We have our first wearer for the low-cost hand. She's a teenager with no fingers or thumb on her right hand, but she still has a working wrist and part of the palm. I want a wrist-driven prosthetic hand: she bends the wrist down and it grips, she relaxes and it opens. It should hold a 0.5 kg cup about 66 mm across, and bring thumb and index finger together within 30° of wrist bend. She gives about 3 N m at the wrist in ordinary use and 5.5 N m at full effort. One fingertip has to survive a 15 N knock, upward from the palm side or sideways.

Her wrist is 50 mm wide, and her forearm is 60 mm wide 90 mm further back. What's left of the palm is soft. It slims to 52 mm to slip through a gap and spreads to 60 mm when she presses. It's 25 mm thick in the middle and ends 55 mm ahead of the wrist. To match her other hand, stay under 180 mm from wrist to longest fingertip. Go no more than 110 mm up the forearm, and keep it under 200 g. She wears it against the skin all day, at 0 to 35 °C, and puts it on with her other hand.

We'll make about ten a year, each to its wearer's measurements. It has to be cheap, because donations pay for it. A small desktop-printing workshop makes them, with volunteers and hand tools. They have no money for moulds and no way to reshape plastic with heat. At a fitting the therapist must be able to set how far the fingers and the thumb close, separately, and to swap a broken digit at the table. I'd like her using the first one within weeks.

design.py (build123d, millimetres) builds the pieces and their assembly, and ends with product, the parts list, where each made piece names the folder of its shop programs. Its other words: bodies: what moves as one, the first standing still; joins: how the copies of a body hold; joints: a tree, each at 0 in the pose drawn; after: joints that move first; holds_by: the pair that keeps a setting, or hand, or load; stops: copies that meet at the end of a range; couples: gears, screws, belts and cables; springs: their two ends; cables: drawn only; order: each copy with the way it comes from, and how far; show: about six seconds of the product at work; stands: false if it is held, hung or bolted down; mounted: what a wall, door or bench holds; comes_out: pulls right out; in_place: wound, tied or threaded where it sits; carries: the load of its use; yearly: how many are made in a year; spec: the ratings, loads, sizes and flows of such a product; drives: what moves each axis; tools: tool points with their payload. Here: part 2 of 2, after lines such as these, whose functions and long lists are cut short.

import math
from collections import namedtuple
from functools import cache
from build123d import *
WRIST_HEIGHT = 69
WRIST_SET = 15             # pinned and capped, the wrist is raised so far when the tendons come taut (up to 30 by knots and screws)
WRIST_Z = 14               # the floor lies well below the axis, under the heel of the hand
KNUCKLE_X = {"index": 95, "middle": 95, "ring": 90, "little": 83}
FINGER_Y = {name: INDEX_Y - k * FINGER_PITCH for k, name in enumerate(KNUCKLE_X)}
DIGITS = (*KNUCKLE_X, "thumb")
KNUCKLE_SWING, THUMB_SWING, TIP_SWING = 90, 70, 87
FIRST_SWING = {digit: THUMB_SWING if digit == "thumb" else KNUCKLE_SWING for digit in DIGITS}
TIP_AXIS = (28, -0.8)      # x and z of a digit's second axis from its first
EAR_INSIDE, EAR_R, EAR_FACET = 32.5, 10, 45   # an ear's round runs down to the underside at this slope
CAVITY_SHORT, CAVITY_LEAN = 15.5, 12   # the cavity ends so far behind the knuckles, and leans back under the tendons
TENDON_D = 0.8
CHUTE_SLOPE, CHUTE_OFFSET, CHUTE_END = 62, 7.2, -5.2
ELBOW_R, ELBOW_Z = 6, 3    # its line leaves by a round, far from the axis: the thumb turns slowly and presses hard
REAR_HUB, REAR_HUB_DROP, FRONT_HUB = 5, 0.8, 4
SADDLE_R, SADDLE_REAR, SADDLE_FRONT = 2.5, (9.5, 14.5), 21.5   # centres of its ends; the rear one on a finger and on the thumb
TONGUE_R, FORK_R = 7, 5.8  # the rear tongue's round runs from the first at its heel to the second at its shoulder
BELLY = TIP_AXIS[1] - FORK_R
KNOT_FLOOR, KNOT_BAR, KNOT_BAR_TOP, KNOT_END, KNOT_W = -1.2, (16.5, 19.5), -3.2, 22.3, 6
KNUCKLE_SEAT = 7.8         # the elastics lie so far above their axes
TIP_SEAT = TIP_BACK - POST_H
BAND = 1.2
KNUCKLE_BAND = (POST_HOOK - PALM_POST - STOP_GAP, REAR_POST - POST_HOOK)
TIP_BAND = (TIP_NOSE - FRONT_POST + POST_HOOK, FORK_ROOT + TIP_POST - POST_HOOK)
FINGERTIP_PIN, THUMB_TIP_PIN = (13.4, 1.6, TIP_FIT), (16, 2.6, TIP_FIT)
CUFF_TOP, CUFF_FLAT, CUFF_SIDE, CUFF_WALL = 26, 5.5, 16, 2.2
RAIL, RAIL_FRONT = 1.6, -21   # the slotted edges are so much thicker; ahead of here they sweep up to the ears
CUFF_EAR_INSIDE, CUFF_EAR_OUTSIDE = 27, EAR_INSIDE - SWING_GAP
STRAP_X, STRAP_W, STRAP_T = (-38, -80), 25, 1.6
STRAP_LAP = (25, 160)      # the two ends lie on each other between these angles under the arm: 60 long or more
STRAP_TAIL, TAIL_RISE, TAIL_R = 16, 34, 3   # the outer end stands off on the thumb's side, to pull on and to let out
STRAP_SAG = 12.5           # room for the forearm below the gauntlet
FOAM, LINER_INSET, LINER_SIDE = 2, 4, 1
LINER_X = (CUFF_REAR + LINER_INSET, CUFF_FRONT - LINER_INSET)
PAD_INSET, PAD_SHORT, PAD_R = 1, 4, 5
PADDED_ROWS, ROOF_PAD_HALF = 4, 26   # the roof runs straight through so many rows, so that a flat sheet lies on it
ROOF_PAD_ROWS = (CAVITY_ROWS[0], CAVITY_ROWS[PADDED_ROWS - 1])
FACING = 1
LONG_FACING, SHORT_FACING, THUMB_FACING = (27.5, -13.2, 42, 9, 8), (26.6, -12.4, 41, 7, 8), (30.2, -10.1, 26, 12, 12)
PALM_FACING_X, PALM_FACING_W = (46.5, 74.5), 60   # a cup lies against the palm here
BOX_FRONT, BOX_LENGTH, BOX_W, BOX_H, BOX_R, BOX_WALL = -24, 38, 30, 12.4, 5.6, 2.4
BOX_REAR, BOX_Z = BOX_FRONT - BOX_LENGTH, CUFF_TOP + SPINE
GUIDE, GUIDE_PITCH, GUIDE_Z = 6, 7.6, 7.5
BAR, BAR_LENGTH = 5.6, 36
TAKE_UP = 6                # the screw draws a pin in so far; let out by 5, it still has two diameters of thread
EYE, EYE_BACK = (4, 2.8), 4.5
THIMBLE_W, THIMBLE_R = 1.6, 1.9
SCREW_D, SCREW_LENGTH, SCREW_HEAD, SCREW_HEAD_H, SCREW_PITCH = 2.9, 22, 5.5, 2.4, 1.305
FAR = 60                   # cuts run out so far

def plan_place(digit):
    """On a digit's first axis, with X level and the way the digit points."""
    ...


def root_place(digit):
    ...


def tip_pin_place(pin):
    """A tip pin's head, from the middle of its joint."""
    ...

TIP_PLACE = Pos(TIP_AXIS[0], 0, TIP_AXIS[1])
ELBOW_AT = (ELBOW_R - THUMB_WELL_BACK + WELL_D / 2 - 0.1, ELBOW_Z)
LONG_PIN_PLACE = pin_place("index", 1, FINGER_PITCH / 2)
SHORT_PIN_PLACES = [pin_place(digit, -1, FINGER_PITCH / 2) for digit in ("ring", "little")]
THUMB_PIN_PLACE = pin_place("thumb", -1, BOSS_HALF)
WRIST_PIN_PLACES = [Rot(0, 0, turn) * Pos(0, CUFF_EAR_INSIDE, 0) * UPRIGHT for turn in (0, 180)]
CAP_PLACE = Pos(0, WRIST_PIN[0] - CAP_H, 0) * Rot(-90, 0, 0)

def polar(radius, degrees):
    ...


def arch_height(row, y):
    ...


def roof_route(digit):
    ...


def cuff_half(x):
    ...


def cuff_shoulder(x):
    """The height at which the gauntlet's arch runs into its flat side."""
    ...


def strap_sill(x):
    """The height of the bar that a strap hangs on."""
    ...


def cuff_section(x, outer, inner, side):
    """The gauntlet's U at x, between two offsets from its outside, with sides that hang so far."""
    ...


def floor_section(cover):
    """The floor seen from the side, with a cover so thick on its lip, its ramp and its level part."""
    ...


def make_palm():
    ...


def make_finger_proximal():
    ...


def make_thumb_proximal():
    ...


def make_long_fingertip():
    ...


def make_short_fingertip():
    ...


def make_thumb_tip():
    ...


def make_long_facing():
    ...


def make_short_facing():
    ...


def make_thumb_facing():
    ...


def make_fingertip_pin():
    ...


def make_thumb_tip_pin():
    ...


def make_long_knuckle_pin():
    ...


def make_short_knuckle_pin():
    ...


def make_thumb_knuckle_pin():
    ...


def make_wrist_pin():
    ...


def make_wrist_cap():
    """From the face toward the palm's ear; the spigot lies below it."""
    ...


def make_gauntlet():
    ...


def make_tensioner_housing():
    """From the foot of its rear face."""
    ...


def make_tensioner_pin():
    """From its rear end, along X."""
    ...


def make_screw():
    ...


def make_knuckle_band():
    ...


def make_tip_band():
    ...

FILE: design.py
def strap_sections(x):
    """The outline of a strap at x, and its two eyes round the gauntlet's edges.

    The tape hangs under the forearm, loops to the skin, and comes out through both slots. Both ends go back under the arm,
    where they pass each other: the hooks of the one from the little finger's side grip the loops of the other.
    """
    inside, outside, t = cuff_half(x) - CUFF_WALL, cuff_half(x) + RAIL, STRAP_T
    sill, edge = strap_sill(x), cuff_shoulder(x) - CUFF_SIDE
    meet = edge - 4  # the layers close here
    first, last = STRAP_LAP

    def sag(layer, degrees):
        u, v = polar(1, degrees)
        return Vector((inside + layer * t) * u, meet - (STRAP_SAG + layer * t) * v)

    def run(layer, start, end, steps):
        return [sag(layer, start + (end - start) * k / steps) for k in range(steps + 1)]

    with BuildSketch(Plane.YZ.offset(x)) as outline:
        with BuildLine():
            Spline(run(-1, 0, 180, 12))
            for side, at in ((1, 0), (-1, 180)):
                FilletPolyline(sag(-1, at), (side * (inside - t), sill + t), (side * (outside + t), sill + t),
                               (side * (outside + t), edge - 0.8), sag(1 if side > 0 else 2, at), radius=t)
            Spline(run(1, 0, first, 3))
            tail = Vector(polar(STRAP_TAIL, TAIL_RISE))
            under = sag(1, first) + Vector(polar(t, TAIL_RISE - 90))
            Polyline(sag(1, first), sag(1, first) + tail, under + tail, under)
            Spline(under, *run(2, first, 180, 10)[1:])
        make_face()
    with BuildSketch(Plane.YZ.offset(x)) as eyes:
        Polygon((inside, meet + 0.8), (outside, edge), (outside, sill), (inside, sill), align=None)
        Polygon((-inside, sill), (-outside, sill), (-outside, edge), *run(1, 180, last, 2), *run(0, last, 180, 2), align=None)
    return [outline.sketch.face(), *eyes.sketch.faces().sort_by(Axis.Y)]


def strap(x):
    outlines, *eyes = zip(*(strap_sections(x + sign * STRAP_W / 2) for sign in (-1, 1)))
    with BuildPart() as part:
        loft(outlines, ruled=True)
        for eye in eyes:
            loft(eye, ruled=True, mode=Mode.SUBTRACT)
        fillet(part.faces().sort_by(Axis.Y)[-1].edges().sort_by(SortBy.LENGTH)[:2], TAIL_R)
    return part.part


def make_front_strap():
    return strap(STRAP_X[0])


def make_rear_strap():
    return strap(STRAP_X[1])


def make_gauntlet_liner():
    with BuildPart() as part:
        loft([cuff_section(x, -CUFF_WALL, -CUFF_WALL - FOAM, LINER_SIDE) for x in LINER_X], ruled=True)
    return part.part


def pad_outline(rear):
    """The palm pad seen from above, back to that x."""
    half = EAR_INSIDE - PAD_INSET
    short, long = (KNUCKLE_X[digit] - CAVITY_SHORT - PAD_SHORT for digit in ("little", "middle"))
    with BuildSketch(mode=Mode.PRIVATE) as outline:
        Polygon((rear, -half), (short, -half), (long, FINGER_Y["middle"]), (long, half), (rear, half), align=None)
        fillet(outline.vertices().sort_by(Axis.X)[2:], PAD_R)
    return outline.sketch


def make_palm_pad():
    """It covers the floor, and turns down over its lip."""
    with BuildPart() as part:
        with BuildSketch(Plane.XZ):
            add(floor_section(FOAM))
            add(floor_section(0), mode=Mode.SUBTRACT)
        extrude(amount=FAR, both=True)
        with BuildSketch(Plane.XY):
            add(pad_outline(0))
        extrude(amount=FAR, mode=Mode.INTERSECT)
    return part.part


def make_palm_facing():
    """It lies on the palm's underside."""
    with BuildPart() as part:
        with BuildSketch(Plane.XY):
            with Locations((sum(PALM_FACING_X) / 2, 0)):
                RectangleRounded(PALM_FACING_X[1] - PALM_FACING_X[0], PALM_FACING_W, PAD_R)
        extrude(amount=-FACING)
    return part.part


def roof_arch(row, depth):
    """The line across the roof pad at a row of the cavity, so deep in the foam."""
    arch = Edge.make_spline([Vector(row[0], y, arch_height(row, y)) for y in (ROOF_PAD_HALF * k / 6 for k in range(-6, 7))])
    return Edge.make_spline([arch @ (k / 12) + (arch % (k / 12)).cross(Vector(1, 0, 0)) * depth for k in range(13)])


def make_roof_pad():
    """It lines the roof over the back of the hand, from the rim on."""
    sections = []
    for row in ROOF_PAD_ROWS:
        back, face = roof_arch(row, 0), roof_arch(row, FOAM)
        sections.append(Face(Wire([back, Edge.make_line(back @ 1, face @ 1), face, Edge.make_line(face @ 0, back @ 0)])))
    with BuildPart() as part:
        loft(sections, ruled=True)
    return part.part


# ---------------------------------------------------------------- Assembly
HAND = Pos(0, 0, WRIST_HEIGHT - WRIST_Z)
ARM = Pos(0, 0, WRIST_HEIGHT) * Rot(0, WRIST_SET, 0)
ROOTS = {digit: HAND * root_place(digit) for digit in DIGITS}
TIPS = {digit: place * TIP_PLACE for digit, place in ROOTS.items()}
LINES = {"thumb": ("thumb",), "index and middle": ("index", "middle"), "ring and little": ("ring", "little")}
GUIDES = {line: ARM * Pos(BOX_REAR, (1 - k) * GUIDE_PITCH, BOX_Z + GUIDE_Z) for k, line in enumerate(LINES)}
BAR_PLACE = Pos(BOX_WALL + TAKE_UP, 0, 0)
EYE_PLACE = BAR_PLACE * Pos(BAR_LENGTH - EYE_BACK + (EYE[0] - TENDON_D) / 2, 0, 0)
KNOT_TURN = [(KNOT_BAR[0] - 1, -6.3, (1, 0, 0)), (KNOT_BAR[1] + 0.8, -6, (0, 0, 1)),   # once round the bar
             (KNOT_BAR[1] - 1, KNOT_BAR_TOP + 0.6, (-1, 0, 0)), (KNOT_BAR[0] - 1.5, -5.6, (0, 0, -1))]
THIMBLE_TURN = THIMBLE_R + TENDON_D / 2
HITCH_TURN = [(THIMBLE_TURN, -THIMBLE_TURN, (1, 0, 0)), (4.4, 0, (0, 1, 0)), (4.6, 3.4, (0, 1, 0))]   # knotted ahead of the thumb pin's end
# Index and middle finger's line is hitched once more round its thimble: it can't slide there, so the index presses while the middle is free
HITCHED = "index and middle"
ROUND_TURN = [*HITCH_TURN[:2], (THIMBLE_TURN, THIMBLE_TURN, (-1, 0, 0)), (0, 0, (0, -1, 0))]

if __name__ == "__main__":
    finger_proximal, long_tip, short_tip = make_finger_proximal(), make_long_fingertip(), make_short_fingertip()
    fingertip_pin, short_pin, wrist_pin, cap = make_fingertip_pin(), make_short_knuckle_pin(), make_wrist_pin(), make_wrist_cap()
    bar, screw, knuckle_band, tip_band = make_tensioner_pin(), make_screw(), make_knuckle_band(), make_tip_band()
    long_facing, short_facing = make_long_facing(), make_short_facing()
    assembly = Compound(children=[
        ARM * make_gauntlet(),  # Gauntlet-1
        ARM * make_gauntlet_liner(),  # Gauntlet liner-1
        ARM * make_front_strap(),  # Front strap-1
        ARM * make_rear_strap(),  # Rear strap-1
        ARM * Pos(BOX_REAR, 0, BOX_Z) * make_tensioner_housing(),  # Tensioner housing-1
        *[place * BAR_PLACE * bar for place in GUIDES.values()],  # Tensioner pin
        *[place * Rot(0, -90, 0) * screw for place in GUIDES.values()],  # Screw
        *[ARM * place * wrist_pin for place in WRIST_PIN_PLACES],  # Wrist pin
        *[ARM * place * CAP_PLACE * cap for place in WRIST_PIN_PLACES],  # Wrist cap
        HAND * make_palm(),  # Palm-1
        HAND * make_palm_pad(),  # Palm pad-1
        HAND * make_roof_pad(),  # Roof pad-1
        HAND * make_palm_facing(),  # Palm facing-1
        HAND * LONG_PIN_PLACE * make_long_knuckle_pin(),  # Long knuckle pin-1
        *[HAND * place * short_pin for place in SHORT_PIN_PLACES],  # Short knuckle pin
        HAND * THUMB_PIN_PLACE * make_thumb_knuckle_pin(),  # Thumb knuckle pin-1
        *[ROOTS[digit] * finger_proximal for digit in KNUCKLE_X],  # Finger proximal
        *[TIPS[digit] * short_tip for digit in ("index", "little")],  # Short fingertip
        *[TIPS[digit] * long_tip for digit in ("middle", "ring")],  # Long fingertip
        *[TIPS[digit] * short_facing for digit in ("index", "little")],  # Short facing
        *[TIPS[digit] * long_facing for digit in ("middle", "ring")],  # Long facing
        *[TIPS[digit] * tip_pin_place(FINGERTIP_PIN) * fingertip_pin for digit in KNUCKLE_X],  # Fingertip pin
        ROOTS["thumb"] * make_thumb_proximal(),  # Thumb proximal-1
        TIPS["thumb"] * make_thumb_tip(),  # Thumb tip-1
        TIPS["thumb"] * make_thumb_facing(),  # Thumb facing-1
        TIPS["thumb"] * tip_pin_place(THUMB_TIP_PIN) * make_thumb_tip_pin(),  # Thumb tip pin-1
        *[place * Pos(0, 0, KNUCKLE_SEAT) * knuckle_band for place in ROOTS.values()],  # Knuckle band
        *[place * Pos(0, 0, TIP_SEAT) * tip_band for place in TIPS.values()],  # Tip band
    ])

# Each digit's proximal segment, tip, tip pin and two elastics
COPIES = {digit: (*copies, f"Knuckle band-{k}", f"Tip band-{k}") for k, (digit, copies) in enumerate({
    "index": ("Finger proximal-1", "Short fingertip-1", "Fingertip pin-1"),
    "middle": ("Finger proximal-2", "Long fingertip-1", "Fingertip pin-2"),
    "ring": ("Finger proximal-3", "Long fingertip-2", "Fingertip pin-3"),
    "little": ("Finger proximal-4", "Short fingertip-2", "Fingertip pin-4"),
    "thumb": ("Thumb proximal-1", "Thumb tip-1", "Thumb tip pin-1")}.items(), 1)}
FACINGS = {"index": ("Short facing-1", SHORT_FACING), "middle": ("Long facing-1", LONG_FACING), "ring": ("Long facing-2", LONG_FACING),
           "little": ("Short facing-2", SHORT_FACING), "thumb": ("Thumb facing-1", THUMB_FACING)}

# The tendons cross 27 above the wrist axis, so 30 degrees draw 13.5 to 14.8. A knuckle takes 9.8 for its 90 degrees, a tip joint 1.6 for 20
# and 7.7 for all 87, and the thumb 12 for 69. With its screw half a turn tighter than the fingers', the thumb's pad thus meets the index
# finger's at 27 degrees of wrist, 15 and 18 degrees out of their planes. Further bending stretches the lines and squeezes: 3.4 N at 3 N m.
# Round a cup the palm bends a finger's line by 70 degrees and the thumb's by 160; at a friction of 0.2 they pass 78% and 57% of the pull.
# 40 N in each tendon take 5.5 N m at the wrist. On arms of 6.2 and 10, each finger then presses 2.8 N and the thumb 3.3 N, and with the
# palm's answer some 25 N act on the cup: at a friction of 0.3 bare plastic would hold 7.5 N, and a 0.5 kg cup from 3.6 N m on.
# At 3 N m some 12 N act on it: with the facing, at a friction of 0.5, they hold 6 N, and the cup weighs 4.9.
WRIST_TRAVEL, TENDON_PULL, GRIP_AT = 30, 40, (80, 10, -25)
FINGER_KNOCK, FINGER_PAD = 15, (31, 0, -14)  # a light aid: one fingertip may meet the whole grip's force
TENDON_DIP = Rot(0, 16, 0)  # from the tensioner down to the palm
KNUCKLE_PULL, STRAP_PULL = 0.78 * TENDON_PULL, 70   # up a finger's chute, and on each bar of the rear strap
PINCH = {"index": (90, 8), "middle": (90, 36), "ring": (90, 42), "little": (90, 35), "thumb": (69, 2)}  # both joints' angles at the stroke's end
RATIOS = {digit: [angle / WRIST_TRAVEL for angle in PINCH[digit]] for digit in DIGITS}
SCREW_IN, SCREW_OUT = (int(360 * travel / SCREW_PITCH) for travel in (TAKE_UP, SCREW_LENGTH - BOX_WALL - TAKE_UP + 1))


def point(place, x=0, y=0, z=0):
    return [round(v, 3) for v in (place * Pos(x, y, z)).position]


def way(place, x, y, z):
    return [round(v, 5) for v in (place * Pos(x, y, z)).position - place.position]


def digit_joints(digit):
    axis = way(ROOTS[digit], 0, 1, 0)
    return [{"name": f"{digit} knuckle", "type": "hinge", "on": "palm", "moves": f"{digit} proximal",
             "at": point(ROOTS[digit]), "axis": axis, "range": [0, FIRST_SWING[digit]]},
            {"name": f"{digit} tip joint", "type": "hinge", "on": f"{digit} proximal", "moves": f"{digit} tip",
             "at": point(TIPS[digit]), "axis": axis, "range": [0, TIP_SWING]}]


def on_round(body, place, centre, radius, fall):
    """Where a tendon, falling by so many degrees, passes under a round of a digit's plane; over it, if the radius is negative."""
    at = place * Pos(centre[0], 0, centre[1]) * Rot(0, fall, 0)
    return [body, point(at, 0, 0, -radius - math.copysign(TENDON_D / 2, radius)), way(at, 1, 0, 0)]


def tendon_run(line, digit, side):
    """From one side of a tensioner pin's eye, across the wrist, to the knot in the tip."""
    route, palm, segment = roof_route(digit), ("palm", HAND * plan_place(digit)), (f"{digit} proximal", ROOTS[digit])
    eye, mouth = point(GUIDES[line] * EYE_PLACE, THIMBLE_TURN, side * THIMBLE_TURN), point(HAND, *route @ 0)
    span = [round(v, 3) for v in (Vector(mouth) - Vector(eye)).normalized()]
    tunnel = [(route @ 0.03, route % 0.03), *((edge @ 0, edge % 0) for edge in route.order_edges()[1:])]
    if digit == "thumb":
        knuckle = [on_round(*palm, ELBOW_AT, ELBOW_R, 75)]
    else:
        knuckle = [["palm", point(palm[1] * Rot(0, CHUTE_SLOPE, 0), -TONGUE_R, 0, BELLY), way(palm[1] * Rot(0, CHUTE_SLOPE, 0), 1, 0, 0)],
                   on_round(*segment, (0, -REAR_HUB_DROP), REAR_HUB, -10)]
    return [[f"{line} slide", eye, span], ["palm", mouth, span],
            *[["palm", point(HAND, *at), way(HAND, *ahead)] for at, ahead in tunnel], *knuckle,
            *[on_round(*segment, (x, BELLY), -SADDLE_R, fall) for x, fall in ((SADDLE_REAR[digit == "thumb"], -10), (SADDLE_FRONT, 10))],
            on_round(*segment, TIP_AXIS, FRONT_HUB, 10),
            *[[f"{digit} tip", point(TIPS[digit], x, 0, z), way(TIPS[digit], *ahead)] for x, z, ahead in KNOT_TURN]]


def tendon(line):
    """The thumb's line is tied to its pin; a pair's line goes through the eye, from one fingertip to the other."""
    first, *second = LINES[line]
    back = [[body, at, [-v for v in ahead]] for body, at, ahead in tendon_run(line, first, 1)[::-1]]
    eye = [f"{line} slide", point(GUIDES[line] * EYE_PLACE), [0, -1, 0]]
    turn = ROUND_TURN if line == HITCHED else [] if second else HITCH_TURN
    hitch = [[f"{line} slide", point(GUIDES[line] * EYE_PLACE, x, y), way(ARM, *ahead)] for x, y, ahead in turn]
    return {"d": TENDON_D, "finish": "clear", "through": [*back, eye, *hitch, *(tendon_run(line, second[0], -1) if second else [])]}


def put(copy, place, direction, travel):
    return {"put": [copy], "from": way(place, *direction), "travel": travel}


def digit_steps(digit):
    segment, end, pin, _, elastic = COPIES[digit]
    face, pad = FACINGS[digit]
    x, z = polar(1, -90 - pad[2])  # square to the pad
    return [{"group": digit, "steps": [{"put": [segment]}, put(end, TIPS[digit], (1, 0, 0), 20), put(pin, TIPS[digit], (0, -1, 0), 20),
                                       put(face, TIPS[digit], (x, 0, z), 15),
                                       {"put": [elastic], "in_place": "wound"}]},  # stretched over its two posts
            put(f"@{digit}", ROOTS[digit], (1, 0, 0), 90)]


BLUE, WHITE = "#1a2c8c plastic", "#f2f2f4 plastic"
PRINTED = {"Palm": BLUE, "Gauntlet": BLUE, "Wrist pin": BLUE, "Long knuckle pin": BLUE, "Short knuckle pin": BLUE, "Thumb knuckle pin": BLUE,
           "Finger proximal": WHITE, "Thumb proximal": WHITE, "Long fingertip": WHITE, "Short fingertip": WHITE, "Thumb tip": WHITE,
           "Fingertip pin": WHITE, "Thumb tip pin": WHITE, "Wrist cap": WHITE, "Tensioner housing": WHITE, "Tensioner pin": WHITE}
ELASTIC = {"bought": "latex-free orthodontic elastic 3/16 inch, 6.5 oz", "material": "TPU", "finish": "#bdb592 rubber", "grams": 0.04}
STRAP = {"bought": "double-sided hook-and-loop tape 25 mm", "material": "fabric", "finish": "#2f7fc4 fabric", "grams": 3}  # 300 long

product = {
    "name": "Phoenix wrist-driven prosthetic hand",
    "yearly": 10,
    "pieces": {
        **{name: {"folder": name.lower().replace(" ", "_"), "material": "PLA", "finish": finish} for name, finish in PRINTED.items()},
        "Gauntlet liner": {"folder": "gauntlet_liner", "material": "foam", "finish": "dark grey foam"},
        "Palm pad": {"folder": "palm_pad", "material": "foam", "finish": "dark grey foam"},
        "Roof pad": {"folder": "roof_pad", "material": "foam", "finish": "dark grey foam"},
        **{name: {"folder": name.lower().replace(" ", "_"), "material": "TPU", "finish": "dark grey rubber"}
           for name in ("Palm facing", "Long facing", "Short facing", "Thumb facing")},  # cut from soft polyurethane sheet
        "Screw": {"bought": f"TAPPING {SCREW_D}x{SCREW_LENGTH}"},
        "Knuckle band": ELASTIC, "Tip band": ELASTIC, "Front strap": STRAP, "Rear strap": STRAP,
    },
    "bodies": {
        "forearm": ["Gauntlet-1"],
        "palm": ["Palm-1", "Palm pad-1", "Roof pad-1", "Palm facing-1", "Long knuckle pin-1", "Short knuckle pin-1", "Short knuckle pin-2", "Thumb knuckle pin-1"],
        # An elastic spans two bodies, and is listed with the outer one
        **{f"{digit} proximal": [copies[0], copies[3]] for digit, copies in COPIES.items()},
        **{f"{digit} tip": [copies[1], copies[2], copies[4], FACINGS[digit][0]] for digit, copies in COPIES.items()},
        **{f"{line} slide": [f"Tensioner pin-{k}"] for k, line in enumerate(LINES, 1)},
        **{f"{line} screw": [f"Screw-{k}"] for k, line in enumerate(LINES, 1)},
    },
    "joins": [
        *[[pin, "Palm-1", "snap"] for pin in ("Long knuckle pin-1", "Short knuckle pin-1", "Short knuckle pin-2", "Thumb knuckle pin-1")],
        *[[copies[2], copies[1], "snap"] for copies in COPIES.values()],
        *[[f"Wrist cap-{k}", f"Wrist pin-{k}", "snap"] for k in (1, 2)],
        ["Tensioner housing-1", "Gauntlet-1", "snap"],
        ["Gauntlet liner-1", "Gauntlet-1", "glue"], ["Palm pad-1", "Palm-1", "glue"], ["Roof pad-1", "Palm-1", "glue"],  # self-adhesive
        ["Palm facing-1", "Palm-1", "glue"], *[[face, COPIES[digit][1], "glue"] for digit, (face, _) in FACINGS.items()],  # likewise
        # Each strap goes through two slots and closes to a ring, hooks on loops: 15 cm2 hold 120 N, and a full grip puts 35 N in each layer
        ["Front strap-1", "Gauntlet-1", "linked"], ["Rear strap-1", "Gauntlet-1", "linked"],
    ],
    "joints": [
        {"name": "wrist", "type": "hinge", "on": "forearm", "moves": "palm", "at": point(ARM), "axis": [0, 1, 0],
         "range": [0, WRIST_TRAVEL], "holds_by": "hand"},
        *[joint for digit in DIGITS for joint in digit_joints(digit)],
        # A pin and its screw float in the housing; the tendon pulls them forward until the screw's head seats
        *[{"name": f"{line} tension", "type": "slide", "on": "forearm", "moves": f"{line} slide", "at": point(place),
           "axis": way(place, 1, 0, 0), "range": [-TAKE_UP, 0], "holds_by": "load"} for line, place in GUIDES.items()],
        *[{"name": f"{line} adjuster", "type": "screw", "on": f"{line} slide", "moves": f"{line} screw", "at": point(place),
           "axis": way(place, 1, 0, 0), "pitch": SCREW_PITCH, "range": [-SCREW_OUT, SCREW_IN], "comes_out": True,
           "after": {f"{line} tension": -TAKE_UP}} for line, place in GUIDES.items()],
    ],
    "stops": [
        *[{"joint": f"{digit} knuckle", "at": at, "between": [copies[0], "Palm-1"]}
          for digit, copies in COPIES.items() for at in (0, FIRST_SWING[digit])],
        *[{"joint": f"{digit} tip joint", "at": at, "between": [copies[1], copies[0]]}
          for digit, copies in COPIES.items() for at in (0, TIP_SWING)],
        *[{"joint": f"{line} tension", "at": at, "between": [f"{piece}-{k}", "Tensioner housing-1"]}
          for k, line in enumerate(LINES, 1) for at, piece in ((0, "Screw"), (-TAKE_UP, "Tensioner pin"))],
    ],
    # A tendon fixes only the sum of two joints: the knuckle leads, and the tip closes further where an object stops it.
    # These ratios are those of the empty hand at the end of its stroke
    "couples": [{"follows": f"{digit} {joint}", "drive": "wrist", "ratio": ratio, "cable": True}
                for digit in DIGITS for joint, ratio in zip(("knuckle", "tip joint"), RATIOS[digit])],
    "springs": [spring for digit, copies in COPIES.items() for spring in (
        {"copy": copies[3], "from": ["palm", point(ROOTS[digit], KNUCKLE_BAND[0], 0, KNUCKLE_SEAT + BAND / 2)],
         "to": [f"{digit} proximal", point(ROOTS[digit], KNUCKLE_BAND[1], 0, KNUCKLE_SEAT + BAND / 2)]},
        {"copy": copies[4], "from": [f"{digit} proximal", point(TIPS[digit], TIP_BAND[0], 0, TIP_SEAT + BAND / 2)],
         "to": [f"{digit} tip", point(TIPS[digit], TIP_BAND[1], 0, TIP_SEAT + BAND / 2)]})],
    # Nothing is electric: the wearer's wrist is the only source of power. The tendons are nylon monofilament, 220 N or more.
    "cables": [tendon(line) for line in LINES],
    "order": [
        {"put": ["Gauntlet-1"]},
        put("Gauntlet liner-1", ARM, (0, 0, -1), 50),
        put("Tensioner housing-1", ARM, (-1, 0, 0), 80),
        {"put": [f"Tensioner pin-{k}" for k in (1, 2, 3)], "from": way(ARM, 1, 0, 0), "travel": 40},
        {"put": [f"Screw-{k}" for k in (1, 2, 3)], "from": way(ARM, -1, 0, 0), "travel": 30},
        {"group": "hand", "steps": [
            {"put": ["Palm-1"]},
            put("Roof pad-1", HAND, (-1, 0, -0.2), 60), put("Palm pad-1", HAND, (-1, 0, 0.1), 90),
            put("Palm facing-1", HAND, (0, 0, -1), 40),
            *digit_steps("index"), *digit_steps("middle"), put("Long knuckle pin-1", LONG_PIN_PLACE, (0, -1, 0), 40),
            *digit_steps("ring"), put("Short knuckle pin-1", SHORT_PIN_PLACES[0], (0, -1, 0), 40),
            *digit_steps("little"), put("Short knuckle pin-2", SHORT_PIN_PLACES[1], (0, -1, 0), 25),
            *digit_steps("thumb"), put("Thumb knuckle pin-1", THUMB_PIN_PLACE, (0, -1, 0), 30),
            {"put": [copies[3] for copies in COPIES.values()], "in_place": "wound"}]},  # stretched over their posts
        put("@hand", HAND, (1, 0, 0), 30),
        *[put(f"Wrist pin-{k}", place, (0, -1, 0), 22) for k, place in enumerate(WRIST_PIN_PLACES, 1)],
        *[put(f"Wrist cap-{k}", place, (0, 1, 0), 15) for k, place in enumerate(WRIST_PIN_PLACES, 1)],
        {"put": ["Front strap-1", "Rear strap-1"], "in_place": "threaded"},
    ],
    "show": [{"move": {"wrist": share * WRIST_TRAVEL}, "seconds": seconds}
             for share, seconds in ((0.6, 1), (0.6, 0.5), (0, 1), (1, 1.5), (1, 0.7), (0, 1.3))],
    "drives": [],  # body-powered: it has no motor
    "tools": [{"on": "Palm-1", "at": point(HAND, *GRIP_AT), "payload_kg": 0.5}],
    "stands": False, "mounted": ["Gauntlet-1"],  # strapped to the wearer's forearm
    "carries": [{"on": [copies[1] for copies in COPIES.values()], "newtons": 5}],  # a full cup
    "spec": {"grams": 152,
             "work": [{"drive": "wrist", "by": "hand", "out": "index knuckle", "travel": KNUCKLE_SWING, "newtons": 150}],
             "loads": [*[{"on": f"Tensioner pin-{k}", "newtons": TENDON_PULL * len(digits), "way": way(ARM * TENDON_DIP, 1, 0, 0),
                          "at": point(GUIDES[line] * EYE_PLACE)} for k, (line, digits) in enumerate(LINES.items(), 1)],
                       *[{"on": f"Wrist pin-{k}", "newtons": TENDON_PULL * len(DIGITS) / 2, "way": way(ARM * TENDON_DIP, -1, 0, 0),
                          "at": point(ARM * place, 0, EAR_INSIDE - CUFF_EAR_INSIDE + 1)} for k, place in enumerate(WRIST_PIN_PLACES, 1)],
                       *[{"on": pin, "newtons": KNUCKLE_PULL, "way": way(Rot(0, CHUTE_SLOPE, 0), -1, 0, 0), "at": point(ROOTS[digit])}
                         for digit, pin in (("middle", "Long knuckle pin-1"), ("ring", "Short knuckle pin-1"))],
                       *[{"on": "Gauntlet-1", "newtons": STRAP_PULL, "way": way(ARM, 0, 0, -1),
                          "at": point(ARM, STRAP_X[1], side * cuff_half(STRAP_X[1]), strap_sill(STRAP_X[1]))} for side in (1, -1)],
                       *[{"on": COPIES["middle"][1], "newtons": FINGER_KNOCK, "way": knock, "at": point(TIPS["middle"], *FINGER_PAD)}
                         for knock in ([0, 0, 1], [0, 1, 0])]]},
}
